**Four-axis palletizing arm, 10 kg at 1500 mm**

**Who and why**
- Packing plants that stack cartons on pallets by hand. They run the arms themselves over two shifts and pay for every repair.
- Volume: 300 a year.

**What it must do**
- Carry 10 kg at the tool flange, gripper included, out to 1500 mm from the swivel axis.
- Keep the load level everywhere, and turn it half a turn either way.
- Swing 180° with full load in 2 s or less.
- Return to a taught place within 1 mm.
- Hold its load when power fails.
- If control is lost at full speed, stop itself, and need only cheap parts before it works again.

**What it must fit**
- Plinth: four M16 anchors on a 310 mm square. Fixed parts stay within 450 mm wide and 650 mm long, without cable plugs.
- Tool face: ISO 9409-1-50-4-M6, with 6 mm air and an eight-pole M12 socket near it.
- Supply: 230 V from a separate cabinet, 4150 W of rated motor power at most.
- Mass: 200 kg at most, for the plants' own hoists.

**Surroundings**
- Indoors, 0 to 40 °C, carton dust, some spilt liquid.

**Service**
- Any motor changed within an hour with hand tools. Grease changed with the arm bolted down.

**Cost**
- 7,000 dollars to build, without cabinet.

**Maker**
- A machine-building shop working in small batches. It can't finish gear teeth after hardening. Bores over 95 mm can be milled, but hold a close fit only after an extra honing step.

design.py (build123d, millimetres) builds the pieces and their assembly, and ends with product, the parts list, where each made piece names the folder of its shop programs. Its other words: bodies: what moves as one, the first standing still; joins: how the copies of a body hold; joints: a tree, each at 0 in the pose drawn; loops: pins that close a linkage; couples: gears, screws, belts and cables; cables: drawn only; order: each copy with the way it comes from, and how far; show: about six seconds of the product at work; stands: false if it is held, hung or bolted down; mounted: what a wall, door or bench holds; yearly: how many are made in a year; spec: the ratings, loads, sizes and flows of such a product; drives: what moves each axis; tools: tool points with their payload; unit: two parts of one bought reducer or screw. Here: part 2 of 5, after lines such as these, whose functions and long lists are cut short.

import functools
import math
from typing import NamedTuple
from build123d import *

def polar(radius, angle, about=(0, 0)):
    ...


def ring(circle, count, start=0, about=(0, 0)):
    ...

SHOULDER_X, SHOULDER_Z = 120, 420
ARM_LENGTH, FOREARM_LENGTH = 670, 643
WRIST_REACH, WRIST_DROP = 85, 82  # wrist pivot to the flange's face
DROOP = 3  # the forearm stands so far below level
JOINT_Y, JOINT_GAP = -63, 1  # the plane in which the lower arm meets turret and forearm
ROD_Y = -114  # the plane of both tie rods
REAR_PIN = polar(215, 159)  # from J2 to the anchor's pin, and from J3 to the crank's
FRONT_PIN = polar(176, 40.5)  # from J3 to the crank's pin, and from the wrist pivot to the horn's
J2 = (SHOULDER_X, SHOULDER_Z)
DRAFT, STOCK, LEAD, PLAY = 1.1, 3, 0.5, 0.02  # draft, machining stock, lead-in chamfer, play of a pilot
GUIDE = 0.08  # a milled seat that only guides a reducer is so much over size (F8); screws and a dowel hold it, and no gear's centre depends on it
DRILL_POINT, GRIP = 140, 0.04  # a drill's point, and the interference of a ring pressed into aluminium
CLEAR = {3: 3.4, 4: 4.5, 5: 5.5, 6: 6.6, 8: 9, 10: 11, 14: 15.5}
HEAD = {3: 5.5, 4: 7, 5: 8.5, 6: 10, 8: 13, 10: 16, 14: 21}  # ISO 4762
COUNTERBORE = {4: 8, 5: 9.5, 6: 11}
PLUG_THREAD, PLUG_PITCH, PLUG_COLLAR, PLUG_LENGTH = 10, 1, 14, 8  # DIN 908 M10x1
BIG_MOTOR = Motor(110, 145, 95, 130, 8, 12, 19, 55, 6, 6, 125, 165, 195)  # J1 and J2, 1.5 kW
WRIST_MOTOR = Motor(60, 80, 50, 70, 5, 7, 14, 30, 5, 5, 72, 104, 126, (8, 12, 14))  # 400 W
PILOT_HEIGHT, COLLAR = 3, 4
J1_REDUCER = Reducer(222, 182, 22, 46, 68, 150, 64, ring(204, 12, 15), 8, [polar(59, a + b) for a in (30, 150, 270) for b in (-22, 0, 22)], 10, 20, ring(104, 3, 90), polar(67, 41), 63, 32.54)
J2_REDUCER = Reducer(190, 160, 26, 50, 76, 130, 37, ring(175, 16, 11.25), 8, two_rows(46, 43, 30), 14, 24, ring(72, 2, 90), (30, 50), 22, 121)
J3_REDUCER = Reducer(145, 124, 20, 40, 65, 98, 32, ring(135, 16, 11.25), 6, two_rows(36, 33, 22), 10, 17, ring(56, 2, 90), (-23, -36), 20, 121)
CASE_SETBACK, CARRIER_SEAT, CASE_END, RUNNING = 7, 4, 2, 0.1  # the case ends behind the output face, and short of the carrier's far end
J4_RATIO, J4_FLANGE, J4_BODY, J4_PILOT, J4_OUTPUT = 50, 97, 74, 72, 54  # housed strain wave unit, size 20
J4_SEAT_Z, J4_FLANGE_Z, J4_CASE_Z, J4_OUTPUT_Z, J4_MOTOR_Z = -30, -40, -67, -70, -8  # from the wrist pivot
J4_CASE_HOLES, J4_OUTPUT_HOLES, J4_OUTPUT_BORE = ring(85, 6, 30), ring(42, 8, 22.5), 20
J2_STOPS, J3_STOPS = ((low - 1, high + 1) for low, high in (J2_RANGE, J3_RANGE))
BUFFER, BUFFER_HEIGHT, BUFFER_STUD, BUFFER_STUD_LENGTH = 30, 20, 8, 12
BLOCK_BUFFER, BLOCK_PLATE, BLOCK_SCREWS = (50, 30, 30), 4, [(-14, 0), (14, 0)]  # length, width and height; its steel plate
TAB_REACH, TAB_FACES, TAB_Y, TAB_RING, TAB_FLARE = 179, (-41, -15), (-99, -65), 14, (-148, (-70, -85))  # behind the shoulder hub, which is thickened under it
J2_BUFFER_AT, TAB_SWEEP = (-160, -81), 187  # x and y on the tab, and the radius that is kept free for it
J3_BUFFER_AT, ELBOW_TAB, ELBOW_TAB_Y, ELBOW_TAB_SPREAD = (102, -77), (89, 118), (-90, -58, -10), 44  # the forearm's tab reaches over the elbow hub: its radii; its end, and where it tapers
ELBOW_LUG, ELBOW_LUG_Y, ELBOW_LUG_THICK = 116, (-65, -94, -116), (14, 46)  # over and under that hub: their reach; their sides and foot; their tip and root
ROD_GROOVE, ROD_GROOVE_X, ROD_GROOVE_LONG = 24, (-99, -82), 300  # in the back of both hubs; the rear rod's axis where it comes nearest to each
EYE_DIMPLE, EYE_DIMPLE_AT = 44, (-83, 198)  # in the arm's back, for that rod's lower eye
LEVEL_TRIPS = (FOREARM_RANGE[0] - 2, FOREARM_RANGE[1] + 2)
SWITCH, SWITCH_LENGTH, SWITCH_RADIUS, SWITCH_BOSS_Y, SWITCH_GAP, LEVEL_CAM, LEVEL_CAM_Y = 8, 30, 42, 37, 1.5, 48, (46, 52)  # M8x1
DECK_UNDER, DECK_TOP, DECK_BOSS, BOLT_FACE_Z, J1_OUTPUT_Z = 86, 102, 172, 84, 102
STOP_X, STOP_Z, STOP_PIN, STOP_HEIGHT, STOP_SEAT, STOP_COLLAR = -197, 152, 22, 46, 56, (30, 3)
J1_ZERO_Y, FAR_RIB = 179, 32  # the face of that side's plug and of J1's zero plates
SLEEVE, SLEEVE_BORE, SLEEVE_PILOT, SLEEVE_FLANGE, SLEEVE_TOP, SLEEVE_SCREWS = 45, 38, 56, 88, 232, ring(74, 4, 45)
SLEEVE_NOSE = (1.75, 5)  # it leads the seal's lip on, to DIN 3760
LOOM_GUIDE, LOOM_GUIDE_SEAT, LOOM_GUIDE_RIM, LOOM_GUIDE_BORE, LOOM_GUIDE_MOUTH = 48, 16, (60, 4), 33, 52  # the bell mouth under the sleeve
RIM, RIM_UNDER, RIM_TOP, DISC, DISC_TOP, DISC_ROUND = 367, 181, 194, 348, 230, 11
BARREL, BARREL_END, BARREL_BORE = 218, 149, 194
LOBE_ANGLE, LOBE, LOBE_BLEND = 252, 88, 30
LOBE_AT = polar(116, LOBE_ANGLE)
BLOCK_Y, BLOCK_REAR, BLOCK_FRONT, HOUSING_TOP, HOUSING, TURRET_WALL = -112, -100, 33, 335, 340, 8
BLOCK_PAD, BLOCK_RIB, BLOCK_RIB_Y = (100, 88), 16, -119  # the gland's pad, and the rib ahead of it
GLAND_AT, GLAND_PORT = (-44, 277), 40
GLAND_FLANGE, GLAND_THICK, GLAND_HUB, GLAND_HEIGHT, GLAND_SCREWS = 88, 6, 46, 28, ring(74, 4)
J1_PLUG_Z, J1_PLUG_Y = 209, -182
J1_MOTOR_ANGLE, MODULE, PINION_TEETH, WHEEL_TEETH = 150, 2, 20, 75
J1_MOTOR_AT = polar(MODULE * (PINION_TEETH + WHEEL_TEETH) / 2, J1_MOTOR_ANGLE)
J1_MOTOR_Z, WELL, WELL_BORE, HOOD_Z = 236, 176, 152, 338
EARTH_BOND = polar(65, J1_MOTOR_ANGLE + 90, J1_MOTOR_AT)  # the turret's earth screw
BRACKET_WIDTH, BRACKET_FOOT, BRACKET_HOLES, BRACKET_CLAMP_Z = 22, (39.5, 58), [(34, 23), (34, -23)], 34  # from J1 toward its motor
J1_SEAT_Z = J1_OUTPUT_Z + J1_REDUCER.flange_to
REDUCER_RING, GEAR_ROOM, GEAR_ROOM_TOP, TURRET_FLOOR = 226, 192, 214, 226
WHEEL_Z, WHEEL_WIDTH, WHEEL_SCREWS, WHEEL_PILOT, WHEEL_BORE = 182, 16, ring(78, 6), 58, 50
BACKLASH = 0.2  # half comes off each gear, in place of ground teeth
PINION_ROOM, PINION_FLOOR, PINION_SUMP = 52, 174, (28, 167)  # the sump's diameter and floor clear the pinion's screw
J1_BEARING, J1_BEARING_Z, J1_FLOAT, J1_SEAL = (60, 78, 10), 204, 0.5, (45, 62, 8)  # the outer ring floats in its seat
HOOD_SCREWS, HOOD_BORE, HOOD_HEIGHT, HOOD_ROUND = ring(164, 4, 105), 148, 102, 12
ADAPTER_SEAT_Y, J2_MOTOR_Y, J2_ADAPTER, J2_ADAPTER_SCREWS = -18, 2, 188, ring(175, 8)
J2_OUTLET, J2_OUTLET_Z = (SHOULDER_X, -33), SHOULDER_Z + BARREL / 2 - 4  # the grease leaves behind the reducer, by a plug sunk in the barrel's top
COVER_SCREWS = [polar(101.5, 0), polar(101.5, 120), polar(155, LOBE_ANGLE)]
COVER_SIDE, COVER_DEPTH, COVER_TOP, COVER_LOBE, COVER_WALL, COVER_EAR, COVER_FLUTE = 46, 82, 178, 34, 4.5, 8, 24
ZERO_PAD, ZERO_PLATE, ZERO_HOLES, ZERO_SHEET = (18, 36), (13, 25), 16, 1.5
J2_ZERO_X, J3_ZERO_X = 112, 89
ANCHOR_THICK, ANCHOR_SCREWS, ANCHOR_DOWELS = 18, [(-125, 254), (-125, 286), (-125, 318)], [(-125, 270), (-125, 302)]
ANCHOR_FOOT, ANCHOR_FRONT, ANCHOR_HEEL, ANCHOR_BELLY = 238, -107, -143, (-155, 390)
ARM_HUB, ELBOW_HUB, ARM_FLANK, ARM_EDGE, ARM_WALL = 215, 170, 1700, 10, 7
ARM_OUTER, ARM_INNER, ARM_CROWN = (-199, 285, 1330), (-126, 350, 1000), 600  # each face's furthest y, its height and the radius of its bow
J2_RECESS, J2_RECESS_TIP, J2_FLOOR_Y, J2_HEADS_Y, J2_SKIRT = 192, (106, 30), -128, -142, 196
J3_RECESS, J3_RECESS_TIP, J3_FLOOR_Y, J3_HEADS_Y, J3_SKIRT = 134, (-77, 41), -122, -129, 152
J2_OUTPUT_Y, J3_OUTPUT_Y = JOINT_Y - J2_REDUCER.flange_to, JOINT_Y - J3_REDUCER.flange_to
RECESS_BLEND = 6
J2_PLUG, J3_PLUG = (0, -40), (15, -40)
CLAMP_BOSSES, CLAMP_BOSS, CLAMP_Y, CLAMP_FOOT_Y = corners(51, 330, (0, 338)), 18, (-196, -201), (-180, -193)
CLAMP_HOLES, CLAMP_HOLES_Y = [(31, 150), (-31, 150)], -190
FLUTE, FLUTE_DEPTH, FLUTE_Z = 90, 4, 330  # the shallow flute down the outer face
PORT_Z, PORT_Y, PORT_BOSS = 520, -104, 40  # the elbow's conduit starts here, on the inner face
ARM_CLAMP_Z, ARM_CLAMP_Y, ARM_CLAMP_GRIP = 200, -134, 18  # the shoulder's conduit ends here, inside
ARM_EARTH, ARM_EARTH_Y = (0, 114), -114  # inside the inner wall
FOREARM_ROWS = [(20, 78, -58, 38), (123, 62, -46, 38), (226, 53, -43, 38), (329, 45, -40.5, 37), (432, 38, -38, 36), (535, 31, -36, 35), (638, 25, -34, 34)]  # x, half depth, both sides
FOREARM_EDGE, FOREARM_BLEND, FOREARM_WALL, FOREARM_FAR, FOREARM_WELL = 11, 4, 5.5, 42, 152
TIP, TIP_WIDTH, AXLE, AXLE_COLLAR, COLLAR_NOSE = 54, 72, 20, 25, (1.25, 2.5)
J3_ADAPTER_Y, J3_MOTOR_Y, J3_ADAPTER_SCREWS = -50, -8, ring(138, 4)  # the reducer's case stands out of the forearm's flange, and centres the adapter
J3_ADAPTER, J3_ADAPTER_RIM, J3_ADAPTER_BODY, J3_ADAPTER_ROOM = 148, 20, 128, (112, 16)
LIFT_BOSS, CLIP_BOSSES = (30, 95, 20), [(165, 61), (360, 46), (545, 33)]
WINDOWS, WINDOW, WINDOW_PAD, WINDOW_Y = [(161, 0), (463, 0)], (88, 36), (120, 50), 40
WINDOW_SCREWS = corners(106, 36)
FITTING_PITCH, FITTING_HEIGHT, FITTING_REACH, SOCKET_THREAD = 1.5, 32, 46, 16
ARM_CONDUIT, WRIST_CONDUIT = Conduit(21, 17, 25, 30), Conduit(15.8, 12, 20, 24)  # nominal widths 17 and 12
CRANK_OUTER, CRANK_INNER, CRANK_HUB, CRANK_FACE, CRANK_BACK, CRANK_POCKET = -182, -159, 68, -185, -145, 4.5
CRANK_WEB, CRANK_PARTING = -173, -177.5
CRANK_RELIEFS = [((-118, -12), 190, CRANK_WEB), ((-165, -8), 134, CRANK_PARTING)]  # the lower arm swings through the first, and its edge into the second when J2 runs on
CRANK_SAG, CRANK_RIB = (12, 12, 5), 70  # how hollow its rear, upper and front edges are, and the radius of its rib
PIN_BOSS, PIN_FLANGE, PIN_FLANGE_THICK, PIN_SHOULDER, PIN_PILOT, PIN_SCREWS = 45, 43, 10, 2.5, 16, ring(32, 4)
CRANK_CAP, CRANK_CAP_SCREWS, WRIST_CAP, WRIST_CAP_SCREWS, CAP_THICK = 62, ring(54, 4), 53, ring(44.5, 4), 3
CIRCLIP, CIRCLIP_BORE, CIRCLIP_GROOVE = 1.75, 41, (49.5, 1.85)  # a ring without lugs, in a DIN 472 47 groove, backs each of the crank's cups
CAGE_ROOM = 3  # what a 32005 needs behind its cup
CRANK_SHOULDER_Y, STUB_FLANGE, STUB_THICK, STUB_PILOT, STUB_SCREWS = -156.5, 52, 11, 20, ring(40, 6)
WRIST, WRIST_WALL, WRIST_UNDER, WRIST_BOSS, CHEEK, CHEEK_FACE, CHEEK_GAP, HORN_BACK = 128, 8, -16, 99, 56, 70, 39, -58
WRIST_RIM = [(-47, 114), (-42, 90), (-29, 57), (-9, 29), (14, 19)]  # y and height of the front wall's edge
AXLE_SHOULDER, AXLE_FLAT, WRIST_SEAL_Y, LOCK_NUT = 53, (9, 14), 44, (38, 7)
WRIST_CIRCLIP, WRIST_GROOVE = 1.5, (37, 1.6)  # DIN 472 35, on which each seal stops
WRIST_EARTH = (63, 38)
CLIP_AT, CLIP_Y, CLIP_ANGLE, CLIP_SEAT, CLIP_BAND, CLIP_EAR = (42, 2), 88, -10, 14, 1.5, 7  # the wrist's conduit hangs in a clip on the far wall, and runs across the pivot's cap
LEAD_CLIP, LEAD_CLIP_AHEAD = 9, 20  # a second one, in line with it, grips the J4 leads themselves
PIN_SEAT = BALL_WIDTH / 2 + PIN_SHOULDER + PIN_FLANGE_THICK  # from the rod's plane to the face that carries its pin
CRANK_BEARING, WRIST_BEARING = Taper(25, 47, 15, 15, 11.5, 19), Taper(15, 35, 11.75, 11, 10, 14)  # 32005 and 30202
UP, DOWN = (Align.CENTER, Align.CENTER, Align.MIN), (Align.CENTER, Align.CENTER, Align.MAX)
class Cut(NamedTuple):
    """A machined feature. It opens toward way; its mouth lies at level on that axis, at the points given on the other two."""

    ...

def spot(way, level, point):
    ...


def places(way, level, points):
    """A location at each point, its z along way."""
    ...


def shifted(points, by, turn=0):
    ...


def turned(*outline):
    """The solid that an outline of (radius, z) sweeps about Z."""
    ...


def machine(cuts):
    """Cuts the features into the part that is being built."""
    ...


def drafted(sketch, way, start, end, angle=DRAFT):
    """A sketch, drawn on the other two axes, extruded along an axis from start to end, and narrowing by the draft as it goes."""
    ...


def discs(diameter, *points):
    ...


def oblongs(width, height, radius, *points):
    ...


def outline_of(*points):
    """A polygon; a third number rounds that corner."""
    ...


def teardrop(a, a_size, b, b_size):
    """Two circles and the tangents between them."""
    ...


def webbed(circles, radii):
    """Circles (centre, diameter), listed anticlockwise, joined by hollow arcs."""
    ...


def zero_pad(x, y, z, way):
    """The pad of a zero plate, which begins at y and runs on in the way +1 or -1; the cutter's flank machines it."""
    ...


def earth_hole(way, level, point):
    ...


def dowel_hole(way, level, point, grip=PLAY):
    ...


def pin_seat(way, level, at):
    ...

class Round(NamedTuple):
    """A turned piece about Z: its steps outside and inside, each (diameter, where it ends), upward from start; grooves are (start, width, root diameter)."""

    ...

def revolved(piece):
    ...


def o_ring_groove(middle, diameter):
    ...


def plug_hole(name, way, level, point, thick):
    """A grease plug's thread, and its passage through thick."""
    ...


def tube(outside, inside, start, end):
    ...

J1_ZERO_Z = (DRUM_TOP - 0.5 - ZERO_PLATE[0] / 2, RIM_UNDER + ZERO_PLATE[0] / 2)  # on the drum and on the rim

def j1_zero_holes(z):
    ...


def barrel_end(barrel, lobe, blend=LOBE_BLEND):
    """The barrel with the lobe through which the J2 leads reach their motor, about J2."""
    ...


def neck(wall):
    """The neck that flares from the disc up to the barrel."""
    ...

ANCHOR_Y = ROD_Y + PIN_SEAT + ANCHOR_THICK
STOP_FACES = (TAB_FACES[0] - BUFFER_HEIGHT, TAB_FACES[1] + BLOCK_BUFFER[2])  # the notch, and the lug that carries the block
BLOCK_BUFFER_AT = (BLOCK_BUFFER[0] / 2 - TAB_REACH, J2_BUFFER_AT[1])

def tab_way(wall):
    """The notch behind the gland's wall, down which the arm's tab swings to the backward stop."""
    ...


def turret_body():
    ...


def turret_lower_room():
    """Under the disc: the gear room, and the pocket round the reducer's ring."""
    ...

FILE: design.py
@functools.cache
def turret_upper_room():
    """The hollow of neck and housing, the J1 motor's well, and the barrel's bore."""
    rear, front, near = BLOCK_REAR + TURRET_WALL, BLOCK_FRONT - TURRET_WALL, JOINT_Y + STOCK + TURRET_WALL
    with BuildPart() as room:
        with BuildSketch(Plane.XY.offset(TURRET_FLOOR)) as plan:
            Polygon((-HOUSING / 2 + TURRET_WALL + 1, 0), (-152, ANCHOR_Y + 24), (rear, ANCHOR_Y + 24), (rear, BLOCK_Y + 12), (front, BLOCK_Y + 12), (front, near + 1), (40, near + 1),
                    (40, BARREL_END - 12), (0, BARREL_END - 12), (-84, 122), (-150, 60), align=None)
            fillet(plan.vertices(), 5)
        extrude(amount=HOUSING_TOP - TURRET_WALL - 2 - TURRET_FLOOR)
        add(neck(TURRET_WALL) & Pos(0, 0, TURRET_FLOOR) * Box(2 * HOUSING, 2 * HOUSING, HOUSING_TOP - TURRET_WALL - 2 - TURRET_FLOOR, align=UP, mode=Mode.PRIVATE))
        add(drafted(discs(BARREL - 3, J2), "Y", 2 * JOINT_Y, BARREL_END, 0) + tab_way(TURRET_WALL + 1), mode=Mode.SUBTRACT)
        add(drafted(discs(WELL_BORE, J1_MOTOR_AT), "Z", TURRET_FLOOR, HOOD_Z + 20, 0))
        add(drafted(discs(WELL_BORE + 1, J1_MOTOR_AT), "Z", TURRET_FLOOR, J1_MOTOR_Z + STOCK, 0), mode=Mode.SUBTRACT)
        add(drafted(discs(J1_SEAL[1] + 22), "Z", TURRET_FLOOR, J1_MOTOR_Z - 4, 0), mode=Mode.SUBTRACT)
        add(drafted(discs(BARREL_BORE, J2), "Y", ADAPTER_SEAT_Y + STOCK, BARREL_END + 20, 0))
        add(drafted(discs(J2_REDUCER.body - 2 * STOCK, J2), "Y", JOINT_Y - 20, 0, 0))
        add(drafted(Pos(J2) * teardrop(polar(70, LOBE_ANGLE), LOBE - 16, LOBE_AT, LOBE - 21), "Y", 40, BARREL_END + 20, 0))
        add(drafted(discs(GLAND_PORT - 2 * STOCK, GLAND_AT), "Y", BLOCK_Y - 20, BLOCK_Y + 20, 0))
    return room.part


J1_MOTOR_SCREWS = ring(BIG_MOTOR.circle, 4, J1_MOTOR_ANGLE + 45, J1_MOTOR_AT)
TURRET_CUTS = [
    Cut("face", "J1 reducer face", "-Z", J1_SEAT_Z, [(0, 0)], REDUCER_RING + 6, over=STOCK, cored=J1_REDUCER.body - 2 * STOCK),
    Cut("honed_seat", "J1 reducer seat", "-Z", J1_SEAT_Z, [(0, 0)], J1_REDUCER.body, RIM_UNDER - J1_SEAT_Z, cored=J1_REDUCER.body - 2 * STOCK),
    Cut("face", "bearing boss", "-Z", J1_BEARING_Z, [(0, 0)], J1_BEARING[1] + 26, over=STOCK, cored=50),
    Cut("seat", "centre gear bearing", "-Z", J1_BEARING_Z, [(0, 0)], J1_BEARING[1], J1_BEARING[2] + J1_FLOAT, cored=50),
    Cut("bore", "bearing relief", "-Z", J1_BEARING_Z + J1_BEARING[2] + J1_FLOAT, [(0, 0)], 71, 2 - J1_FLOAT, cored=50),
    Cut("seat", "sleeve seal", "-Z", J1_BEARING_Z + J1_BEARING[2] + 2, [(0, 0)], J1_SEAL[1], J1_SEAL[2] + 1, cored=50),
    Cut("tap", "J1 case screws", "-Z", J1_SEAT_Z, J1_REDUCER.case_holes, 8, 18),
    Cut("pad", "J1 zero flat", "-Z", RIM_TOP + 3, [(0, J1_ZERO_Y + 6)], (100, 12), over=RIM_TOP + 4 - RIM_UNDER),
    Cut("face", "hood face", "+Z", HOOD_Z, [J1_MOTOR_AT], WELL + 4, over=STOCK, cored=WELL_BORE),
    Cut("face", "J1 motor face", "+Z", J1_MOTOR_Z, [J1_MOTOR_AT], WELL_BORE - 3, over=STOCK, cored=PINION_ROOM),
    Cut("seat", "J1 motor pilot", "+Z", J1_MOTOR_Z, [J1_MOTOR_AT], BIG_MOTOR.pilot, PILOT_HEIGHT + 1, cored=PINION_ROOM),
    Cut("tap", "J1 motor screws", "+Z", J1_MOTOR_Z, J1_MOTOR_SCREWS, 8, 14),
    Cut("tap", "earth screw", "+Z", J1_MOTOR_Z, [EARTH_BOND], 5, 10),
    Cut("tap", "hood screws", "+Z", HOOD_Z, shifted(HOOD_SCREWS, J1_MOTOR_AT), 4, 10),
    Cut("tap", "bracket screws", "+Z", J1_MOTOR_Z, shifted(BRACKET_HOLES, (0, 0), J1_MOTOR_ANGLE), 5, 10),
    Cut("counterbore", "J2 grease outlet, face", "+Z", J2_OUTLET_Z, [J2_OUTLET], PLUG_COLLAR + 3, over=4),
    *plug_hole("J2 grease outlet", "+Z", J2_OUTLET_Z, J2_OUTLET, J2_OUTLET_Z - SHOULDER_Z - J2_REDUCER.body / 2 + STOCK + 1),
    Cut("face", "J2 reducer face", "-Y", JOINT_Y, [J2], BARREL + 18, over=STOCK, cored=J2_REDUCER.body - 2 * STOCK),
    Cut("honed_seat", "J2 reducer seat", "-Y", JOINT_Y, [J2], J2_REDUCER.body, ADAPTER_SEAT_Y + STOCK - JOINT_Y, cored=J2_REDUCER.body - 2 * STOCK, through=True),
    Cut("pad", "gland face", "-Y", BLOCK_Y, [(GLAND_AT[0] + 3, GLAND_AT[1])], (BLOCK_PAD[0] + 6, BLOCK_PAD[1] + 2), over=STOCK),
    Cut("seat", "gland pilot", "-Y", BLOCK_Y, [GLAND_AT], GLAND_PORT, 12, cored=GLAND_PORT - 2 * STOCK, through=True),
    Cut("pad", "anchor face", "-Y", ANCHOR_Y, [(-129, ANCHOR_SCREWS[1][1])], (50, 98), over=STOCK),
    Cut("face", "grease plug face", "-Y", J1_PLUG_Y, [(0, J1_PLUG_Z)], 24, over=2),
    Cut("tap", "J2 case screws", "-Y", JOINT_Y, shifted(J2_REDUCER.case_holes, J2), 8, 18),
    Cut("tap", "gland screws", "-Y", BLOCK_Y, shifted(GLAND_SCREWS, GLAND_AT), 5, 13),
    Cut("tap", "anchor screws", "-Y", ANCHOR_Y, ANCHOR_SCREWS, 10, 24, through=True),
    Cut("ream", "anchor dowels", "-Y", ANCHOR_Y, ANCHOR_DOWELS, 6 - PLAY, 24, through=True),
    *plug_hole("grease plug", "-Y", J1_PLUG_Y, (0, J1_PLUG_Z), -J1_PLUG_Y - GEAR_ROOM / 2 + 1),
    Cut("pad", "cover face", "+Y", BARREL_END, [(SHOULDER_X, SHOULDER_Z - 24)], (BARREL + 12, BARREL + 60), over=STOCK),
    Cut("face", "adapter face", "+Y", ADAPTER_SEAT_Y, [J2], J2_ADAPTER + 3, over=STOCK, cored=J2_REDUCER.body - 2 * STOCK),
    Cut("seal_lead", "J2 reducer seat", "+Y", ADAPTER_SEAT_Y, [J2], J2_REDUCER.body),
    Cut("tap", "adapter screws", "+Y", ADAPTER_SEAT_Y, shifted(J2_ADAPTER_SCREWS, J2, LOBE_ANGLE), 6, 13),
    Cut("tap", "cover screws", "+Y", BARREL_END, shifted(COVER_SCREWS[:2], J2), 4, 10),
    Cut("tap", "cover screw at the lobe", "+Y", BARREL_END, shifted(COVER_SCREWS[2:], J2), 4, STOCK + TURRET_WALL, through=True),
    *zero_pad(SHOULDER_X + J2_ZERO_X, JOINT_Y, SHOULDER_Z, 1),
]
RIM_CUT = j1_zero_holes(J1_ZERO_Z[1])
BLOCK_CUT = Cut("tap", "block screws", "-Z", STOP_FACES[1], shifted(BLOCK_SCREWS, BLOCK_BUFFER_AT), 6, 10, turn=-J2_STOPS[1], about=J2)


def make_turret():
    with BuildPart() as turret:
        add(turret_body())
        add([turret_lower_room(), turret_upper_room()], mode=Mode.SUBTRACT)
        machine([*TURRET_CUTS, RIM_CUT, BLOCK_CUT])
    return turret.part


# ======== Shoulder motor cover: its rim lies on y = 0, about J2
def cover_form(wall):
    """The cover's outside; with a wall, its inside."""
    rim, top = BARREL / 2 - 2.5 - wall, COVER_DEPTH - wall
    with BuildPart(mode=Mode.PRIVATE) as form:
        with BuildSketch() as section:
            Polygon((0, -2), (rim, -2), (rim - 1, COVER_SIDE + 4 - wall / 3), (COVER_TOP / 2 - wall / 2, top), (0, top), align=None)
            fillet([v for v in section.vertices() if v.X > 1 and v.Y > 1], 16 - wall)
        revolve(axis=Axis.Y)
        with BuildPart():
            lobe = add(drafted(barrel_end(2 * rim - 3, LOBE - 2 - 2 * wall, LOBE_BLEND + wall), "Y", -2, COVER_LOBE - wall, 2))
            fillet(lobe.edges().group_by(Axis.Y)[-1], 8 - wall)
    return form.part


@functools.cache
def cover_body():
    with BuildPart() as body:
        add(cover_form(0))
        add(drafted(discs(COVER_FLUTE, *COVER_SCREWS), "Y", COVER_DEPTH, COVER_EAR + 1.5, 1.5), mode=Mode.SUBTRACT)  # flutes for the screws
    return body.part


@functools.cache
def cover_room():
    with BuildPart() as room:
        add(cover_form(COVER_WALL))
        add(drafted(discs(COVER_FLUTE + 7, *COVER_SCREWS), "Y", COVER_DEPTH, -3, 2), mode=Mode.SUBTRACT)
    return room.part


COVER_CUTS = [
    Cut("pad", "rim", "-Y", 0, [(0, -24)], (BARREL + 8, BARREL + 56), over=2),
    Cut("drill", "cover screws", "-Y", 0, COVER_SCREWS, CLEAR[4], COVER_EAR + 1.5, through=True),
    Cut("counterbore", "screw seats", "+Y", COVER_EAR, COVER_SCREWS, 9, over=1.5),
]


def make_shoulder_cover():
    with BuildPart() as cover:
        add(cover_body())
        add(cover_room(), mode=Mode.SUBTRACT)
        machine(COVER_CUTS)
    return cover.part


# ======== Lower arm: about J2, with J3 above it
ELBOW = (0, ARM_LENGTH)


def bow(face, inset, crown):
    """All that lies on the turret's side of one bowed face of the arm, moved in by inset; the face is crowned across the arm."""
    y, z, radius = face
    edge = ARM_HUB / 2 + 15
    with BuildPart(mode=Mode.PRIVATE) as solid:
        with BuildSketch(Plane.XY.offset(z)):
            with BuildLine():
                rim = y + inset + edge**2 / (2 * crown)
                Spline((-edge, rim), (0, y + inset), (edge, rim))
                Polyline((edge, rim), (edge, y + 250), (-edge, y + 250), (-edge, rim))
            make_face()
        revolve(axis=Axis((0, y + radius, z), (1, 0, 0)), revolution_arc=60)
    return solid.part.rotate(Axis((0, y + radius, z), (1, 0, 0)), -30)


def beam(wall):
    """The arm's bowed beam; with a wall, the room in it."""
    outline = webbed([((0, 0), ARM_HUB - 2 * wall), (ELBOW, ELBOW_HUB - 2 * wall)], [ARM_FLANK + wall] * 2)
    with BuildPart(mode=Mode.PRIVATE) as solid:
        add(drafted(outline, "Y", 0, 2 * ARM_OUTER[0], 0))
        add(bow(ARM_OUTER, wall, ARM_CROWN), mode=Mode.INTERSECT)
        add(bow(ARM_INNER, -wall, -ARM_CROWN), mode=Mode.SUBTRACT)
        fillet([e for e in solid.edges() if e.geom_type != GeomType.LINE], ARM_EDGE - wall / 2)
    return solid.part


def flute(wall):
    y, z, radius = ARM_OUTER
    lean = math.degrees(math.asin((FLUTE_Z - z) / radius))
    return Pos(0, y + radius, z) * Rot(-lean, 0, 0) * Pos(0, FLUTE_DEPTH - radius - FLUTE / 2, 0) * Rot(0, 0, -90) * tube(FLUTE + 2 * wall, 0, -ARM_LENGTH / 4, ARM_LENGTH / 4)


def rod_grooves(wall):
    """They let the rear rod come close to both hubs, and its eye to the beam"""
    size, half = ROD_GROOVE + 2 * wall, ROD_GROOVE_LONG / 2
    dimple = Pos(spot("+Y", ROD_Y, EYE_DIMPLE_AT)) * Sphere(EYE_DIMPLE / 2 + wall, rotation=(0, 0, 180), mode=Mode.PRIVATE)
    return [dimple, *[drafted(teardrop((x - 60, ROD_Y), size + 12, (x, ROD_Y), size), "Z", z - half, z + half, 0)[0] for x, z in zip(ROD_GROOVE_X, (0, ARM_LENGTH))]]


ARM_FACE_Y = JOINT_Y - JOINT_GAP
CLAMP_ROWS = (CLAMP_BOSSES[:2], CLAMP_BOSSES[2:])


def shoulder_tab():
    """It strikes the block with its top, and carries J2's other buffer underneath; the hub's ring is thickened under it"""
    (near, far), (flare, root), low, high, ring_top = TAB_Y, TAB_FLARE, TAB_FACES[0] - STOCK, TAB_FACES[1], ARM_HUB / 2 - 1
    with BuildPart(mode=Mode.PRIVATE) as tab:
        side = outline_of((-111, high + 29), (-126.5, high - 0.5, 14), (-TAB_REACH, high - 1.5, 3), (-TAB_REACH, low + 0.7, 10), (flare, low, 20), root)
        add(drafted(side, "Y", far + 1, near - 1, 0))
        add(drafted(oblongs(far - near + 2, ARM_HUB, 3, ((near + far) / 2, 0)), "X", root[0], -TAB_REACH), mode=Mode.INTERSECT)
        add(Pos(-TAB_RING, 0, 0) * Rot(-90, 0, 0) * turned((0, near - 3), (ring_top - TAB_RING - 2, near - 3), (ring_top, near - 1, 2), (ring_top, far, 2), (ring_top - TAB_RING - 2, far + 0.5), (0, far + 0.5)))
    return tab.part


def elbow_lug():
    """J3's stop, on top of the hub; its face lies on the parting, and looks back"""
    (side, corner, foot), (tip, root), sole = ELBOW_LUG_Y, ELBOW_LUG_THICK, ELBOW_HUB / 2 - 20
    rows = [(0, ELBOW_LUG, 0), (tip, ELBOW_LUG - 2, 0.4), (root, sole + 4, 1.2)]  # x, its height there, and the draft on its sides
    with BuildPart(mode=Mode.PRIVATE) as lug:
        loft([Plane.YZ.offset(x) * outline_of((side - draft, sole), (side - draft, top), (corner + draft, top), (foot + draft, sole)) for x, top, draft in rows], ruled=True)
    return lug.part

@functools.cache
def arm_body():
    with BuildPart() as body:
        add(beam(0))
        split(bisect_by=Plane.XZ.offset(-ARM_FACE_Y - STOCK), keep=Keep.TOP)
        add(drafted(discs(ARM_HUB - 2), "Y", ARM_FACE_Y + STOCK, J2_FLOOR_Y + 20, 0))
        add(drafted(discs(ELBOW_HUB - 2, ELBOW), "Y", ARM_FACE_Y + STOCK, J3_FLOOR_Y + 20, 0))
        add([flute(0), *rod_grooves(0)], mode=Mode.SUBTRACT)
        add(shoulder_tab())
        with Locations((0, 0, ARM_LENGTH)):
            add([elbow_lug(), elbow_lug().mirror(Plane.XY)])
        add(drafted(discs(PORT_BOSS, (0, PORT_Z)), "Y", ARM_INNER[0] + 9, PORT_Y + 2, 0))
        for y, foot, points in zip(CLAMP_Y, CLAMP_FOOT_Y, CLAMP_ROWS):
            boss = turned((0, -4), (CLAMP_BOSS / 2 + 6, -4), (CLAMP_BOSS / 2 + 6, -2), (CLAMP_BOSS / 2 + 1, 1, 5), (CLAMP_BOSS / 2, foot - y + 2), (0, foot - y + 2))
            with Locations(*places("-Y", foot, points)):
                add(boss)
        for x, z in ((J2_ZERO_X, 0), (J3_ZERO_X, ARM_LENGTH)):
            add(drafted(oblongs(ZERO_PAD[0] + 2, ZERO_PAD[1], 3, (ARM_FACE_Y - (ZERO_PAD[0] - 2) / 2, z)), "X", x - 12, x + 2, 3))
    return body.part


def screw_pads(reducer, at):
    """Two raised strips, each under a row of three screw heads."""
    with BuildSketch(mode=Mode.PRIVATE) as pads:
        for row in (reducer.output_holes[:3], reducer.output_holes[3:]):
            with Locations(at):
                SlotArc(Edge.make_three_point_arc(*row), HEAD[reducer.output_screw] + 6)
    return pads.sketch


@functools.cache
def arm_room():
    """The hollow of the beam, and the two teardrop recesses by which it opens."""
    with BuildPart() as room:
        add(beam(ARM_WALL))
        add([flute(ARM_WALL - 1), *rod_grooves(ARM_WALL)], mode=Mode.SUBTRACT)
        with Locations((0, 0, 60)):
            Box(2 * ARM_HUB, 4 * ARM_HUB, ARM_LENGTH - 105, align=UP, mode=Mode.INTERSECT)
        add(drafted(discs(ARM_HUB - 2), "Y", 0, J2_FLOOR_Y, 0) + drafted(discs(ELBOW_HUB - 2, ELBOW), "Y", 0, J3_FLOOR_Y, 0), mode=Mode.SUBTRACT)
        for at, size, (tip, radius), floor in (((0, 0), J2_RECESS, J2_RECESS_TIP, J2_FLOOR_Y), (ELBOW, J3_RECESS, J3_RECESS_TIP, J3_FLOOR_Y)):
            with BuildPart() as recess:
                add(drafted(teardrop(at, size, (0, at[1] + tip), 2 * radius), "Y", ARM_OUTER[0] - 12, floor, 0))
                fillet(recess.edges().group_by(Axis.Y)[-1], RECESS_BLEND)
        add(drafted(screw_pads(J2_REDUCER, (0, 0)), "Y", J2_FLOOR_Y, J2_HEADS_Y - 2, 0) + drafted(discs(22, J2_PLUG), "Y", J2_FLOOR_Y, J2_HEADS_Y - 2, 0), mode=Mode.SUBTRACT)
        add(drafted(screw_pads(J3_REDUCER, ELBOW), "Y", J3_FLOOR_Y, J3_HEADS_Y - 2, 0) + drafted(discs(STUB_FLANGE + 2, ELBOW), "Y", J3_FLOOR_Y, J3_HEADS_Y - 2, 0), mode=Mode.SUBTRACT)
        add(drafted(discs(20, *shifted([J3_PLUG], ELBOW)), "Y", J3_FLOOR_Y, J3_HEADS_Y - 2, 0), mode=Mode.SUBTRACT)
        add(drafted(discs(22, (0, ARM_CLAMP_Z)), "Y", ARM_CLAMP_Y + ARM_CLAMP_GRIP, ARM_CLAMP_Y, 10) + drafted(discs(20, ARM_EARTH), "Y", ARM_EARTH_Y + 14, ARM_EARTH_Y - 2, 10), mode=Mode.SUBTRACT)
        for x, z in CLAMP_HOLES:
            add(drafted(discs(20, (x, z)), "Y", CLAMP_HOLES_Y - 5, CLAMP_HOLES_Y + 14, 0), mode=Mode.SUBTRACT)
    return room.part


@functools.cache
def arm_skirts():
    """The pockets by which the hubs reach over their reducers."""
    pockets = []
    for at, skirt, reducer, output in (((0, 0), J2_SKIRT, J2_REDUCER, J2_OUTPUT_Y), (ELBOW, J3_SKIRT, J3_REDUCER, J3_OUTPUT_Y)):
        floor = output + CARRIER_SEAT - ARM_FACE_Y
        heads = output + reducer.flange_from - reducer.case_screw - 3 - ARM_FACE_Y
        pocket = turned((0, 20), (skirt / 2, 20), (skirt / 2, heads, 2.5), (reducer.body / 2 + 8, heads), (reducer.body / 2 + 4, floor, 2.5), (0, floor))
        pockets.append(places("+Y", ARM_FACE_Y, [at])[0] * pocket)
    return pockets


J3_OUTPUT_SCREWS = shifted(J3_REDUCER.output_holes, ELBOW)
ARM_CUTS = [
    Cut("face", "shoulder hub rim", "+Y", ARM_FACE_Y, [(0, 0)], ARM_HUB + 24, over=STOCK, cored=J2_SKIRT),
    Cut("face", "elbow hub rim", "+Y", ARM_FACE_Y, [ELBOW], ELBOW_HUB + 24, over=STOCK, cored=J3_SKIRT),
    Cut("seat", "J2 carrier seat", "+Y", J2_OUTPUT_Y + CARRIER_SEAT, [(0, 0)], J2_REDUCER.carrier + GUIDE, CARRIER_SEAT, over=1),
    Cut("seat", "J3 carrier seat", "+Y", J3_OUTPUT_Y + CARRIER_SEAT, [ELBOW], J3_REDUCER.carrier + GUIDE, CARRIER_SEAT, over=1),
    dowel_hole("+Y", J2_OUTPUT_Y, (J2_REDUCER.dowel[0], -J2_REDUCER.dowel[1])),
    dowel_hole("+Y", J3_OUTPUT_Y, (J3_REDUCER.dowel[0], ARM_LENGTH - J3_REDUCER.dowel[1])),
    Cut("pad", "buffer seat", "+Y", TAB_Y[0] - 1, [(J2_BUFFER_AT[0], TAB_FACES[0] - 6)], (BUFFER + 10, 12), over=TAB_Y[1] - TAB_Y[0] + 2),
    Cut("face", "port face", "+Y", PORT_Y, [(0, PORT_Z)], PORT_BOSS + 4, over=2),
    Cut("counterbore", "clamp screw seat", "+Y", ARM_CLAMP_Y + ARM_CLAMP_GRIP, [(0, ARM_CLAMP_Z)], COUNTERBORE[6] + 2, over=3),
    Cut("drill", "clamp screw", "+Y", ARM_CLAMP_Y + ARM_CLAMP_GRIP, [(0, ARM_CLAMP_Z)], CLEAR[6], ARM_CLAMP_GRIP, through=True),
    Cut("seat", "stub axle pilot", "+Y", J3_OUTPUT_Y, [ELBOW], STUB_PILOT, J3_OUTPUT_Y - J3_HEADS_Y + 2, through=True),
    Cut("drill", "J2 carrier screws", "+Y", J2_OUTPUT_Y, J2_REDUCER.output_holes, CLEAR[14], J2_OUTPUT_Y - J2_HEADS_Y + 2, through=True),
    Cut("drill", "J3 carrier screws", "+Y", J3_OUTPUT_Y, J3_OUTPUT_SCREWS, CLEAR[10], J3_OUTPUT_Y - J3_HEADS_Y + 2, through=True),
    Cut("face", "J2 screw pads", "-Y", J2_HEADS_Y, [(0, 0)], 136, over=2),
    Cut("face", "J3 screw pads", "-Y", J3_HEADS_Y, [ELBOW], 108, over=2),
    Cut("seal_lead", "stub axle pilot", "-Y", J3_HEADS_Y, [ELBOW], STUB_PILOT),
    *earth_hole("-Y", ARM_EARTH_Y, ARM_EARTH),
    *[Cut("face", "clamp bosses", "-Y", y, points, CLAMP_BOSS + 4, over=2) for y, points in zip(CLAMP_Y, CLAMP_ROWS)],
    Cut("tap", "stub axle screws", "-Y", J3_HEADS_Y, shifted(STUB_SCREWS, ELBOW), 5, 13),
    Cut("tap", "J2 grease plug", "-Y", J2_HEADS_Y, [J2_PLUG], PLUG_THREAD, J2_OUTPUT_Y - J2_HEADS_Y, through=True, pitch=PLUG_PITCH),
    Cut("tap", "J3 grease plug", "-Y", J3_HEADS_Y, shifted([J3_PLUG], ELBOW), PLUG_THREAD, J3_OUTPUT_Y - J3_HEADS_Y, through=True, pitch=PLUG_PITCH),
    *[Cut("tap", "clamp screws", "-Y", y, points, 5, 8) for y, points in zip(CLAMP_Y, CLAMP_ROWS)],
    Cut("tap", "conduit tie holes", "-Y", CLAMP_HOLES_Y, CLAMP_HOLES, 8, 14, over=4, through=True),
    *zero_pad(J2_ZERO_X, ARM_FACE_Y, 0, -1),
    *zero_pad(J3_ZERO_X, ARM_FACE_Y, ARM_LENGTH, -1),
    Cut("tap", "buffer", "-Z", TAB_FACES[0], [J2_BUFFER_AT], BUFFER_STUD, BUFFER_STUD_LENGTH + 1),
]
PORT_CUT = Cut("tap", "conduit fitting", "+Y", PORT_Y, [(0, PORT_Z)], ARM_CONDUIT.thread, 16, through=True, pitch=FITTING_PITCH)


def make_lower_arm():
    with BuildPart() as arm:
        add(arm_body())
        add([arm_room(), *arm_skirts()], mode=Mode.SUBTRACT)
        machine([*ARM_CUTS, PORT_CUT])
    return arm.part


# ======== Forearm: about J3, with the wrist pivot on +x
TIP_AT = (FOREARM_LENGTH, 0)
SWITCH_AT = (FOREARM_LENGTH - SWITCH_RADIUS, 0)
J3_LUGS = [(lug - stop + DROOP, side) for lug, stop, side in zip((90, 270), J3_STOPS, (1, -1))]  # where the lower arm's lug stands at each stop, and on which side of it the tab


def elbow_tab_outline(foot=False):
    """Between the seats of its two buffers; its foot spreads along the hub."""
    root, tip = ELBOW_HUB / 2 - 10, ELBOW_TAB[1]
    down, up = (shifted([(root, side * (BUFFER_HEIGHT - foot * ELBOW_TAB_SPREAD)), (tip, side * BUFFER_HEIGHT)], (0, 0), angle) for angle, side in J3_LUGS)
    return outline_of(down[0], (*down[1], 2), (*up[1], 2), up[0], *[(0, 0)] * foot)


def elbow_tab():
    """It carries J3's two buffers"""
    (inner, outer), (end, corner, foot), stock = ELBOW_TAB, ELBOW_TAB_Y, JOINT_Y - STOCK
    with BuildPart(mode=Mode.PRIVATE) as tab:
        add(drafted(elbow_tab_outline(), "Y", foot, end, 0) + drafted(elbow_tab_outline(True), "Y", foot, JOINT_Y + 2, 0))
        add(Rot(-90, 0, 0) * turned((inner, end), (outer + 4, end), (outer + 4, corner), (ELBOW_HUB / 2 - 2, foot), (0, foot), (0, stock), (inner, stock)), mode=Mode.INTERSECT)
    return tab.part


def forearm_beam(wall):
    """The tapered beam; with a wall, the room in it."""
    with BuildPart(mode=Mode.PRIVATE) as solid:
        for x, half, near, far in FOREARM_ROWS:
            half, near, far, slope = half - wall, near + wall, far - wall, math.tan(math.radians(2))
            with BuildSketch(Plane.YZ.offset(x)) as section:
                Polygon((0, -half), (far, -half + far * slope), (far, half - far * slope), (0, half), (near, half + near * slope), (near, -half - near * slope), align=None)
                fillet([v for v in section.vertices() if abs(v.X) > 1], FOREARM_EDGE - wall)
        loft()
    return solid.part


@functools.cache
def forearm_body():
    with BuildPart() as body:
        add(drafted(discs(ELBOW_HUB + 2), "Y", 0, JOINT_Y - STOCK) + drafted(discs(ELBOW_HUB + 2), "Y", 0, FOREARM_FAR))
        add(forearm_beam(0))
        fillet([e for e in body.edges(Select.NEW) if e.center().Y < FOREARM_ROWS[0][3] - FOREARM_EDGE], FOREARM_BLEND)
        for side in (1, -1):
            add(drafted(discs(TIP + 1, TIP_AT), "Y", 0, side * (TIP_WIDTH / 2 + 2)))
        add(elbow_tab())
        add(drafted(discs(2 * SWITCH + 2, SWITCH_AT), "Y", SWITCH_BOSS_Y - 6, SWITCH_BOSS_Y + 2, 5))
        add(drafted(oblongs(*WINDOW_PAD, 8, *WINDOWS), "Y", 26, WINDOW_Y + 2, 2))
        with Locations((LIFT_BOSS[0], 0, LIFT_BOSS[1])):
            add(turned((0, -21), (LIFT_BOSS[2] / 2 + 12, -21), (LIFT_BOSS[2] / 2 + 1.5, -9, 8), (LIFT_BOSS[2] / 2, 2), (0, 2)))
        for x, top in CLIP_BOSSES:
            add(drafted(discs(20, (x, 0)), "Z", top - 6, top, 30))
        add(drafted(oblongs(ZERO_PAD[0] + 2, ZERO_PAD[1], 3, (JOINT_Y + (ZERO_PAD[0] - 2) / 2, 0)), "X", J3_ZERO_X - 12, J3_ZERO_X + 2, 0))
    return body.part


@functools.cache
def forearm_room():
    with BuildPart() as room:
        add(forearm_beam(FOREARM_WALL))
        add(drafted(discs(ELBOW_HUB), "Y", 2 * JOINT_Y, -2 * JOINT_Y, 0) + drafted(discs(TIP + 10, TIP_AT), "Y", JOINT_Y, -JOINT_Y, 0), mode=Mode.SUBTRACT)
        add(drafted(oblongs(WINDOW_PAD[0] - 2, WINDOW_PAD[1] - 2, 7, *WINDOWS), "Y", WINDOW_Y - 12, WINDOW_Y, 0), mode=Mode.SUBTRACT)
        add(drafted(oblongs(*WINDOW, 12, *WINDOWS), "Y", 0, WINDOW_Y + 20, 0))
    return room.part


@functools.cache
def forearm_well():
    """The reducer's seat and the motor's well."""
    bore = J3_REDUCER.body / 2 - STOCK
    return Rot(-90, 0, 0) * turned((0, JOINT_Y - 20), (bore, JOINT_Y - 20), (bore, J3_ADAPTER_Y + STOCK), (FOREARM_WELL / 2, J3_ADAPTER_Y + STOCK), (FOREARM_WELL / 2 + 2, FOREARM_FAR + 20), (0, FOREARM_FAR + 20))


FOREARM_CUTS = [
    Cut("face", "adapter face", "+Y", J3_ADAPTER_Y, [(0, 0)], J3_ADAPTER + 3, over=STOCK, cored=J3_REDUCER.body - 2 * STOCK),
    *[Cut("face", "tip face", way, side * TIP_WIDTH / 2, [TIP_AT], TIP + 4, over=2) for way, side in (("+Y", 1), ("-Y", -1))],
    Cut("pad", "window faces", "+Y", WINDOW_Y, WINDOWS, (WINDOW_PAD[0] + 8, WINDOW_PAD[1] + 8), over=2),
    Cut("face", "level switch boss", "+Y", SWITCH_BOSS_Y, [SWITCH_AT], 2 * SWITCH + 4, over=2),
    Cut("tap", "level switch", "+Y", SWITCH_BOSS_Y, [SWITCH_AT], SWITCH, 10, through=True, pitch=1),
    Cut("tap", "window screws", "+Y", WINDOW_Y, [p for at in WINDOWS for p in shifted(WINDOW_SCREWS, at)], 4, 8),
    Cut("face", "J3 reducer face", "-Y", JOINT_Y, [(0, 0)], 2 * ELBOW_TAB[0] - 2, over=STOCK, cored=J3_REDUCER.body - 2 * STOCK),
    Cut("pad", "zero pad's side", "-Y", JOINT_Y, [(J3_ZERO_X, 0)], (24, ZERO_PAD[1] + 14), over=STOCK),
    Cut("seal_seat", "J3 reducer seat", "-Y", JOINT_Y, [(0, 0)], J3_REDUCER.body + GUIDE, J3_ADAPTER_Y - JOINT_Y, cored=J3_REDUCER.body - 2 * STOCK, through=True),
    Cut("seat", "wrist axle", "-Y", -TIP_WIDTH / 2, [TIP_AT], AXLE, TIP_WIDTH, through=True),
    Cut("tap", "J3 case screws", "-Y", JOINT_Y, J3_REDUCER.case_holes, 6, J3_ADAPTER_Y - JOINT_Y, through=True),
    Cut("tap", "adapter screws", "-Y", JOINT_Y, J3_ADAPTER_SCREWS, 5, J3_ADAPTER_Y - JOINT_Y, through=True),
    Cut("face", "lifting boss", "+Z", LIFT_BOSS[1], [(LIFT_BOSS[0], 0)], LIFT_BOSS[2] + 10, over=STOCK),
    Cut("tap", "lifting eye", "+Z", LIFT_BOSS[1], [(LIFT_BOSS[0], 0)], 10, 27, through=True),
    Cut("tap", "axle set screw", "-Z", -TIP / 2, [(FOREARM_LENGTH, 0)], 8, (TIP - AXLE) / 2 + 2, over=1, through=True),
    *zero_pad(J3_ZERO_X, JOINT_Y, 0, 1),
]
J3_BUFFER_CUTS = [Cut("tap", "buffer", "-Z" if side > 0 else "+Z", side * BUFFER_HEIGHT, [J3_BUFFER_AT], BUFFER_STUD, BUFFER_STUD_LENGTH + 1, turn=angle) for angle, side in J3_LUGS]


def make_forearm():
    with BuildPart() as forearm:
        add(forearm_body())
        add([forearm_room(), forearm_well()], mode=Mode.SUBTRACT)
        machine(FOREARM_CUTS + J3_BUFFER_CUTS)
    return forearm.part


# ======== Bell crank: about J3
CRANK_PIN_Y = ROD_Y - PIN_SEAT


@functools.cache
def crank_body():
    eyes = [((0, 0), CRANK_HUB), (FRONT_PIN, PIN_BOSS + 1), (REAR_PIN, PIN_BOSS + 1)]
    hollows = [math.dist(a[0], b[0]) ** 2 / (8 * sag) for a, b, sag in zip(eyes, eyes[1:] + eyes[:1], CRANK_SAG[::-1])]
    with BuildPart() as body:
        outline = webbed([(at, size + 1) for at, size in eyes], hollows)
        add(drafted(outline, "Y", CRANK_PARTING, CRANK_OUTER, 2))
        fillet(body.edges().group_by(Axis.Y)[0], 4)
        add(drafted(outline, "Y", CRANK_PARTING, CRANK_INNER, 2))
        for at, size, floor in CRANK_RELIEFS:
            add(drafted(discs(size, at), "Y", CRANK_INNER + 1, floor, 20), mode=Mode.SUBTRACT)
        with BuildSketch(mode=Mode.PRIVATE) as pocket:
            with BuildLine():
                SagittaArc((126, 106), (-156, 77), 8)
                SagittaArc((-156, 77), (0, -12), 7)
                SagittaArc((0, -12), (126, 106), 3)
            make_face()
            fillet(pocket.vertices(), 5)
        with BuildPart(mode=Mode.SUBTRACT):
            add(drafted(pocket.sketch, "Y", CRANK_OUTER - 1, CRANK_OUTER + CRANK_POCKET, 30))
            with Locations((0, CRANK_OUTER + CRANK_RIB + 0.5, 0)):
                Cylinder(CRANK_RIB, 110, align=UP, rotation=(0, -3, 0), mode=Mode.SUBTRACT)  # rib
        add(drafted(discs(CRANK_HUB), "Y", CRANK_PARTING, CRANK_FACE - 2) + drafted(discs(CRANK_HUB), "Y", CRANK_PARTING, CRANK_BACK + 2, 2))
        add(drafted(discs(PIN_BOSS, FRONT_PIN, REAR_PIN), "Y", CRANK_INNER, CRANK_PIN_Y + 2))
    return body.part


CRANK_BORE, OUTER_CUP_Y = CRANK_BEARING.outside - GRIP, CRANK_SHOULDER_Y - 2 * CAGE_ROOM
CRANK_CUTS = [
    Cut("face", "hub face", "-Y", CRANK_FACE, [(0, 0)], CRANK_HUB + 4, over=2),
    Cut("seat", "bearing bore", "-Y", CRANK_FACE, [(0, 0)], CRANK_BORE, CRANK_BACK + 2 - CRANK_FACE, through=True),
    Cut("groove", "outer circlip groove", "-Y", OUTER_CUP_Y + CIRCLIP - CIRCLIP_GROOVE[1], [(0, 0)], *CIRCLIP_GROOVE, cored=CRANK_BORE),
    Cut("groove", "inner circlip groove", "-Y", CRANK_SHOULDER_Y - CIRCLIP, [(0, 0)], *CIRCLIP_GROOVE, cored=CRANK_BORE),
    Cut("tap", "cap screws", "-Y", CRANK_FACE, CRANK_CAP_SCREWS, 3, 8),
    Cut("face", "hub back", "+Y", CRANK_BACK, [(0, 0)], CRANK_HUB + 4, over=2, cored=CRANK_BORE),
    Cut("lead", "bearing bore", "+Y", CRANK_BACK, [(0, 0)], CRANK_BORE),
    Cut("face", "pin bosses", "+Y", CRANK_PIN_Y, [FRONT_PIN, REAR_PIN], PIN_BOSS + 4, over=2),
    *pin_seat("+Y", CRANK_PIN_Y, FRONT_PIN),
    *pin_seat("+Y", CRANK_PIN_Y, REAR_PIN),
]


def make_bell_crank():
    with BuildPart() as crank:
        add(crank_body())
        machine(CRANK_CUTS)
    return crank.part


# ======== Wrist: about its pivot
J4 = (WRIST_REACH, 0)
HORN_Y = ROD_Y + PIN_SEAT


def wrist_plan(width, rear, full=0):
    """The wall's plan; toward the horn its near side fills out by full."""
    half, handle = width / 2, 0.55 * width / 2
    with BuildSketch(mode=Mode.PRIVATE) as plan:
        with BuildLine():
            near = Bezier((WRIST_REACH + full, -half), (WRIST_REACH + handle + full / 2, -half), (WRIST_REACH + half, -handle), (WRIST_REACH + half, 0))
            far = RadiusArc(near @ 1, (WRIST_REACH, half), -half)
            Polyline(far @ 1, (rear, half), (rear, -half), near @ 0)
        make_face()
    return plan.sketch


def clip_reach(held):
    """From a clip's screw to the middle of what it holds."""
    return held / 2 + CLIP_EAR


CLIP_SCREWS = shifted([(0, 0), (LEAD_CLIP_AHEAD, clip_reach(LEAD_CLIP) - clip_reach(WRIST_CONDUIT.outside))], CLIP_AT, CLIP_ANGLE)
CLIP_SEATS = list(zip((CLIP_Y, CLIP_Y + (WRIST_CONDUIT.outside - LEAD_CLIP) / 2), CLIP_SCREWS))  # the smaller clip stands on a higher boss


def level_cam():
    """The sector on the far cheek that the level switch looks at"""
    first, last = (180 + level for level in LEVEL_TRIPS)
    with BuildSketch(mode=Mode.PRIVATE) as sector:
        with BuildLine():
            rim = CenterArc((0, 0), LEVEL_CAM, first, last - first)
            Polyline(rim @ 1, polar(CHEEK / 2 - 2, last), polar(CHEEK / 2 - 2, (first + last) / 2), polar(CHEEK / 2 - 2, first), rim @ 0)
        make_face()
    return drafted(sector.sketch, "Y", *LEVEL_CAM_Y, 0)


@functools.cache
def wrist_body():
    horn = teardrop((0, 0), CHEEK - 10, FRONT_PIN, PIN_BOSS - 8)
    with BuildPart() as body:
        loft([Pos(0, 0, WRIST_UNDER) * wrist_plan(WRIST, 0), Pos(0, 0, FRONT_PIN[1]) * wrist_plan(WRIST, 0, 42)], ruled=True)
        with BuildSketch(Plane.YZ):  # the wall falls from the horn round the front
            with BuildLine():
                rim = Spline(*WRIST_RIM)
                Polyline(rim @ 1, (WRIST, WRIST_RIM[-1][1] - 3), (WRIST, 2 * WRIST), (WRIST_RIM[0][0], 2 * WRIST), rim @ 0)
            make_face()
        extrude(amount=2 * WRIST, both=True, mode=Mode.SUBTRACT)
        with BuildSketch(Plane.XZ):  # and from the horn back to the pivot
            Polygon((-1, 16), (FRONT_PIN[0] - 4, FRONT_PIN[1] + 10), (-1, 2 * WRIST), align=None)
        extrude(amount=WRIST, both=True, mode=Mode.SUBTRACT)
        with BuildSketch(mode=Mode.PRIVATE) as rib:
            add(horn)
            add(Pos(polar(17, -51)) * Rot(0, 0, 39) * Pos(0, 27) * Rectangle(500, 100, align=(Align.CENTER, Align.MAX), mode=Mode.PRIVATE), mode=Mode.SUBTRACT)
        add(drafted(rib.sketch, "Y", HORN_BACK, -CHEEK_FACE + 1, 2))
        add(drafted(discs(PIN_BOSS + 1, FRONT_PIN), "Y", HORN_BACK, HORN_Y - 2))
        for side in (1, -1):
            add(drafted(discs(CHEEK + 1), "Y", side * CHEEK_GAP, side * (CHEEK_FACE + 2)))
        add(drafted(discs(WRIST_BOSS, J4), "Z", WRIST_UNDER + 1, J4_SEAT_Z - 2, 0))
        add(drafted(oblongs(46, 108, 8, (60, 0)), "Z", WRIST_UNDER + 1, WRIST_UNDER - 7, 0))
        for y, at in CLIP_SEATS:
            add(drafted(discs(CLIP_SEAT, at), "Y", WRIST / 2 - 2, y + 2, 5))
        add(level_cam())
    return body.part


@functools.cache
def wrist_room():
    with BuildPart() as room:
        add(drafted(wrist_plan(WRIST - 2 * WRIST_WALL, -10), "Z", J4_MOTOR_Z + 2, 2 * WRIST, 0))
        add(drafted(discs(CHEEK + 2), "Y", -CHEEK_FACE, CHEEK_FACE, 0) + level_cam(), mode=Mode.SUBTRACT)
        add(drafted(oblongs(TIP + 12, 4 * TIP, 5), "Y", -CHEEK_GAP, CHEEK_GAP, 0))  # the forearm's tip swings here
    return room.part


J4_MOTOR_SCREWS = ring(WRIST_MOTOR.circle, 4, 45, J4)
WRIST_CUTS = [
    Cut("face", "J4 reducer face", "-Z", J4_SEAT_Z, [J4], WRIST_BOSS + 4, over=2),
    Cut("seat", "J4 reducer pilot", "-Z", J4_SEAT_Z, [J4], J4_PILOT, 4),
    Cut("seat", "J4 motor pilot", "-Z", J4_SEAT_Z + 4, [J4], WRIST_MOTOR.pilot, J4_MOTOR_Z + 2 - J4_SEAT_Z - 4, through=True),
    Cut("tap", "J4 case screws", "-Z", J4_SEAT_Z, shifted(J4_CASE_HOLES, J4), 5, 13),
    Cut("face", "J4 motor face", "+Z", J4_MOTOR_Z, [J4], WRIST_MOTOR.diagonal + 4, over=2, cored=WRIST_MOTOR.pilot),
    Cut("tap", "J4 motor screws", "+Z", J4_MOTOR_Z, J4_MOTOR_SCREWS, 5, 11),
    *earth_hole("+Z", J4_MOTOR_Z, WRIST_EARTH),
    Cut("face", "far cheek", "+Y", CHEEK_FACE, [(0, 0)], CHEEK + 4, over=2),
    Cut("seat", "far bearing", "+Y", CHEEK_FACE, [(0, 0)], WRIST_BEARING.outside, CHEEK_FACE - CHEEK_GAP, through=True),
    Cut("groove", "far circlip groove", "+Y", WRIST_SEAL_Y, [(0, 0)], *WRIST_GROOVE, cored=WRIST_BEARING.outside),
    *[Cut("counterbore", "clip seat", "+Y", y, [at], CLIP_SEAT + 6, over=2) for y, at in CLIP_SEATS],
    *[Cut("tap", "clip screw", "+Y", y, [at], 5, 10) for y, at in CLIP_SEATS],
    Cut("tap", "far cap screws", "+Y", CHEEK_FACE, WRIST_CAP_SCREWS, 3, 8),
    Cut("face", "near cheek", "-Y", -CHEEK_FACE, [(0, 0)], CHEEK + 4, over=2),
    Cut("seat", "near bearing", "-Y", -CHEEK_FACE, [(0, 0)], WRIST_BEARING.outside, CHEEK_FACE - CHEEK_GAP, through=True),
    Cut("groove", "near circlip groove", "-Y", -WRIST_SEAL_Y, [(0, 0)], *WRIST_GROOVE, cored=WRIST_BEARING.outside),
    Cut("tap", "near cap screws", "-Y", -CHEEK_FACE, WRIST_CAP_SCREWS, 3, 8),
    Cut("face", "horn", "-Y", HORN_Y, [FRONT_PIN], PIN_BOSS + 4, over=2),
    *pin_seat("-Y", HORN_Y, FRONT_PIN),
]


def make_wrist():
    with BuildPart() as wrist:
        add(wrist_body())
        add(wrist_room(), mode=Mode.SUBTRACT)
        machine(WRIST_CUTS)
    return wrist.part


# ======== Rod anchor: in the turret's frame
ANCHOR_PIN = shifted([REAR_PIN], J2)[0]


def anchor_outline():
    with BuildSketch(mode=Mode.PRIVATE) as outline:
        with BuildLine():
            back = ThreePointArc(polar(PIN_BOSS / 2, 145, ANCHOR_PIN), ANCHOR_BELLY, (ANCHOR_HEEL, 280))
            Polyline(back @ 1, (ANCHOR_HEEL, ANCHOR_FOOT), (ANCHOR_FRONT, ANCHOR_FOOT), (ANCHOR_FRONT, 410))
            throat = TangentArc((ANCHOR_FRONT, 410), polar(PIN_BOSS / 2, -35, ANCHOR_PIN), tangent=(0, 1))
            ThreePointArc(throat @ 1, polar(PIN_BOSS / 2, 55, ANCHOR_PIN), back @ 0)
        make_face()
        fillet(outline.vertices().group_by(Axis.Y)[0], 6)
    return outline.sketch


ANCHOR_CUTS = [
    *pin_seat("-Y", HORN_Y, ANCHOR_PIN)[:1],
    Cut("tap", "pin screws", "-Y", HORN_Y, shifted(PIN_SCREWS, ANCHOR_PIN), 4, ANCHOR_THICK, through=True),
    Cut("drill", "anchor screws", "-Y", HORN_Y, ANCHOR_SCREWS, CLEAR[10], ANCHOR_THICK, through=True),
    Cut("counterbore", "screw heads", "-Y", HORN_Y, ANCHOR_SCREWS, 18, 10),
    Cut("ream", "dowels", "-Y", HORN_Y, ANCHOR_DOWELS, 6, ANCHOR_THICK, through=True),
]


def make_rod_anchor():
    with BuildPart() as anchor:
        add(drafted(anchor_outline(), "Y", HORN_Y, ANCHOR_Y, 0))
        machine(ANCHOR_CUTS)
    return anchor.part


# ======== Turned pieces
def turned_piece(profile, cuts=()):
    with BuildPart() as piece:
        add(revolved(profile))
        machine(cuts)
    return piece.part


def spanner_flats(across, level, length):
    """Two flats across X, each a pad milled from its side."""
    return [Cut("pad", "spanner flat", way, side * across / 2, [(0, level)], (3 * across, length), over=across / 4) for way, side in (("+X", 1), ("-X", -1))]


STOP_PIN_PROFILE = Round(-STOP_COLLAR[1] - STOP_SEAT, [(STOP_PIN - 3 * PLAY, -STOP_COLLAR[1]), (STOP_COLLAR[0], 0), (STOP_PIN, STOP_HEIGHT)])


def make_stop_pin():
    return turned_piece(STOP_PIN_PROFILE)


SLEEVE_THICK, SLEEVE_SEAL = 9, 9  # the flange, and the O-ring's height on the pilot
LOOM_GUIDE_Z = LOOM_GUIDE_RIM[1] - SLEEVE_THICK  # the bell mouth's rim lies flush in the flange
SLEEVE_PROFILE = Round(-SLEEVE_THICK, [(SLEEVE_FLANGE, 0), (SLEEVE_PILOT - 6 * PLAY, J1_OUTPUT_Z - BOLT_FACE_Z - 1), (SLEEVE, SLEEVE_TOP - BOLT_FACE_Z)],
                       [(LOOM_GUIDE_RIM[0] + 1, LOOM_GUIDE_Z), (LOOM_GUIDE, LOOM_GUIDE_Z + LOOM_GUIDE_SEAT + 1), (SLEEVE_BORE, SLEEVE_TOP - BOLT_FACE_Z)],
                       [o_ring_groove(SLEEVE_SEAL, SLEEVE_PILOT)], {SLEEVE_TOP - BOLT_FACE_Z: SLEEVE_NOSE})
SLEEVE_CUTS = [Cut("drill", "sleeve screws", "-Z", -SLEEVE_THICK, SLEEVE_SCREWS, CLEAR[5], SLEEVE_THICK, through=True)]

def make_cable_sleeve():
    return turned_piece(SLEEVE_PROFILE, SLEEVE_CUTS)


LOOM_GUIDE_PROFILE = Round(-LOOM_GUIDE_RIM[1], [(LOOM_GUIDE_RIM[0], 0), (LOOM_GUIDE + 0.1, LOOM_GUIDE_SEAT)], [(LOOM_GUIDE_BORE, LOOM_GUIDE_SEAT)])
BELL_LONG, BELL_WIDE = LOOM_GUIDE_RIM[1] + LOOM_GUIDE_SEAT - 2, (LOOM_GUIDE_MOUTH - LOOM_GUIDE_BORE) / 2
BELL = (BELL_LONG**2 + BELL_WIDE**2) / (2 * BELL_WIDE)  # the radius on which the mouth runs into the bore


def make_loom_guide():
    mouth, throat = (LOOM_GUIDE_MOUTH / 2, LOOM_GUIDE_PROFILE.start), (LOOM_GUIDE_BORE / 2, LOOM_GUIDE_PROFILE.start + BELL_LONG)
    with BuildPart() as guide:
        add(revolved(LOOM_GUIDE_PROFILE))
        with BuildSketch(Plane.XZ):
            with BuildLine():
                RadiusArc(mouth, throat, BELL)
                Polyline(throat, (0, throat[1]), (0, mouth[1]), mouth)
            make_face()
        revolve(axis=Axis.Z, mode=Mode.SUBTRACT)
    return guide.part


def gear_teeth(teeth):
    """Involute teeth at 20 degrees, the first on +x."""
    pitch, base = MODULE * teeth / 2, MODULE * teeth / 2 * math.cos(math.radians(20))
    root, tip = pitch - 1.25 * MODULE, pitch + MODULE

    def half(radius):  # half a tooth's angle at that radius
        unwound = [math.tan(a) - a for a in (math.radians(20), math.acos(min(base / radius, 1)))]
        return math.degrees((math.pi * MODULE - BACKLASH) / (4 * pitch) + unwound[0] - unwound[1])

    radii = (root, pitch - MODULE / 2, pitch, pitch + MODULE / 2, tip)
    with BuildLine(mode=Mode.PRIVATE) as tooth:
        rising, falling = (Spline(*[polar(r, side * half(r)) for r in radii]) for side in (-1, 1))
        RadiusArc(rising @ 1, falling @ 1, -tip)
        RadiusArc(falling @ 0, polar(root, 360 / teeth - half(root)), -root)
    return Face(Wire([edge.rotate(Axis.Z, 360 * k / teeth) for k in range(teeth) for edge in tooth.edges()]))


def hobbed(blank, teeth, width):
    """What the hob takes from the rim of a blank."""
    with BuildPart(mode=Mode.PRIVATE) as gaps:
        extrude(Face(Wire.make_circle(blank / 2 + 1), [gear_teeth(teeth).outer_wire()]), amount=width, dir=(0, 0, 1))
    return gaps.part


WHEEL_TIP, PINION_TIP = MODULE * (WHEEL_TEETH + 2), MODULE * (PINION_TEETH + 2)
WHEEL_HUB = J1_BEARING_Z + J1_BEARING[2] - WHEEL_Z
WHEEL_PROFILE = Round(-3, [(WHEEL_PILOT - PLAY, 0), (WHEEL_TIP, WHEEL_WIDTH), (J1_BEARING[0] + 5, J1_BEARING_Z - WHEEL_Z), (J1_BEARING[0] + PLAY / 2, WHEEL_HUB)], [(WHEEL_BORE, WHEEL_HUB)])  # the bearing's seat is k5
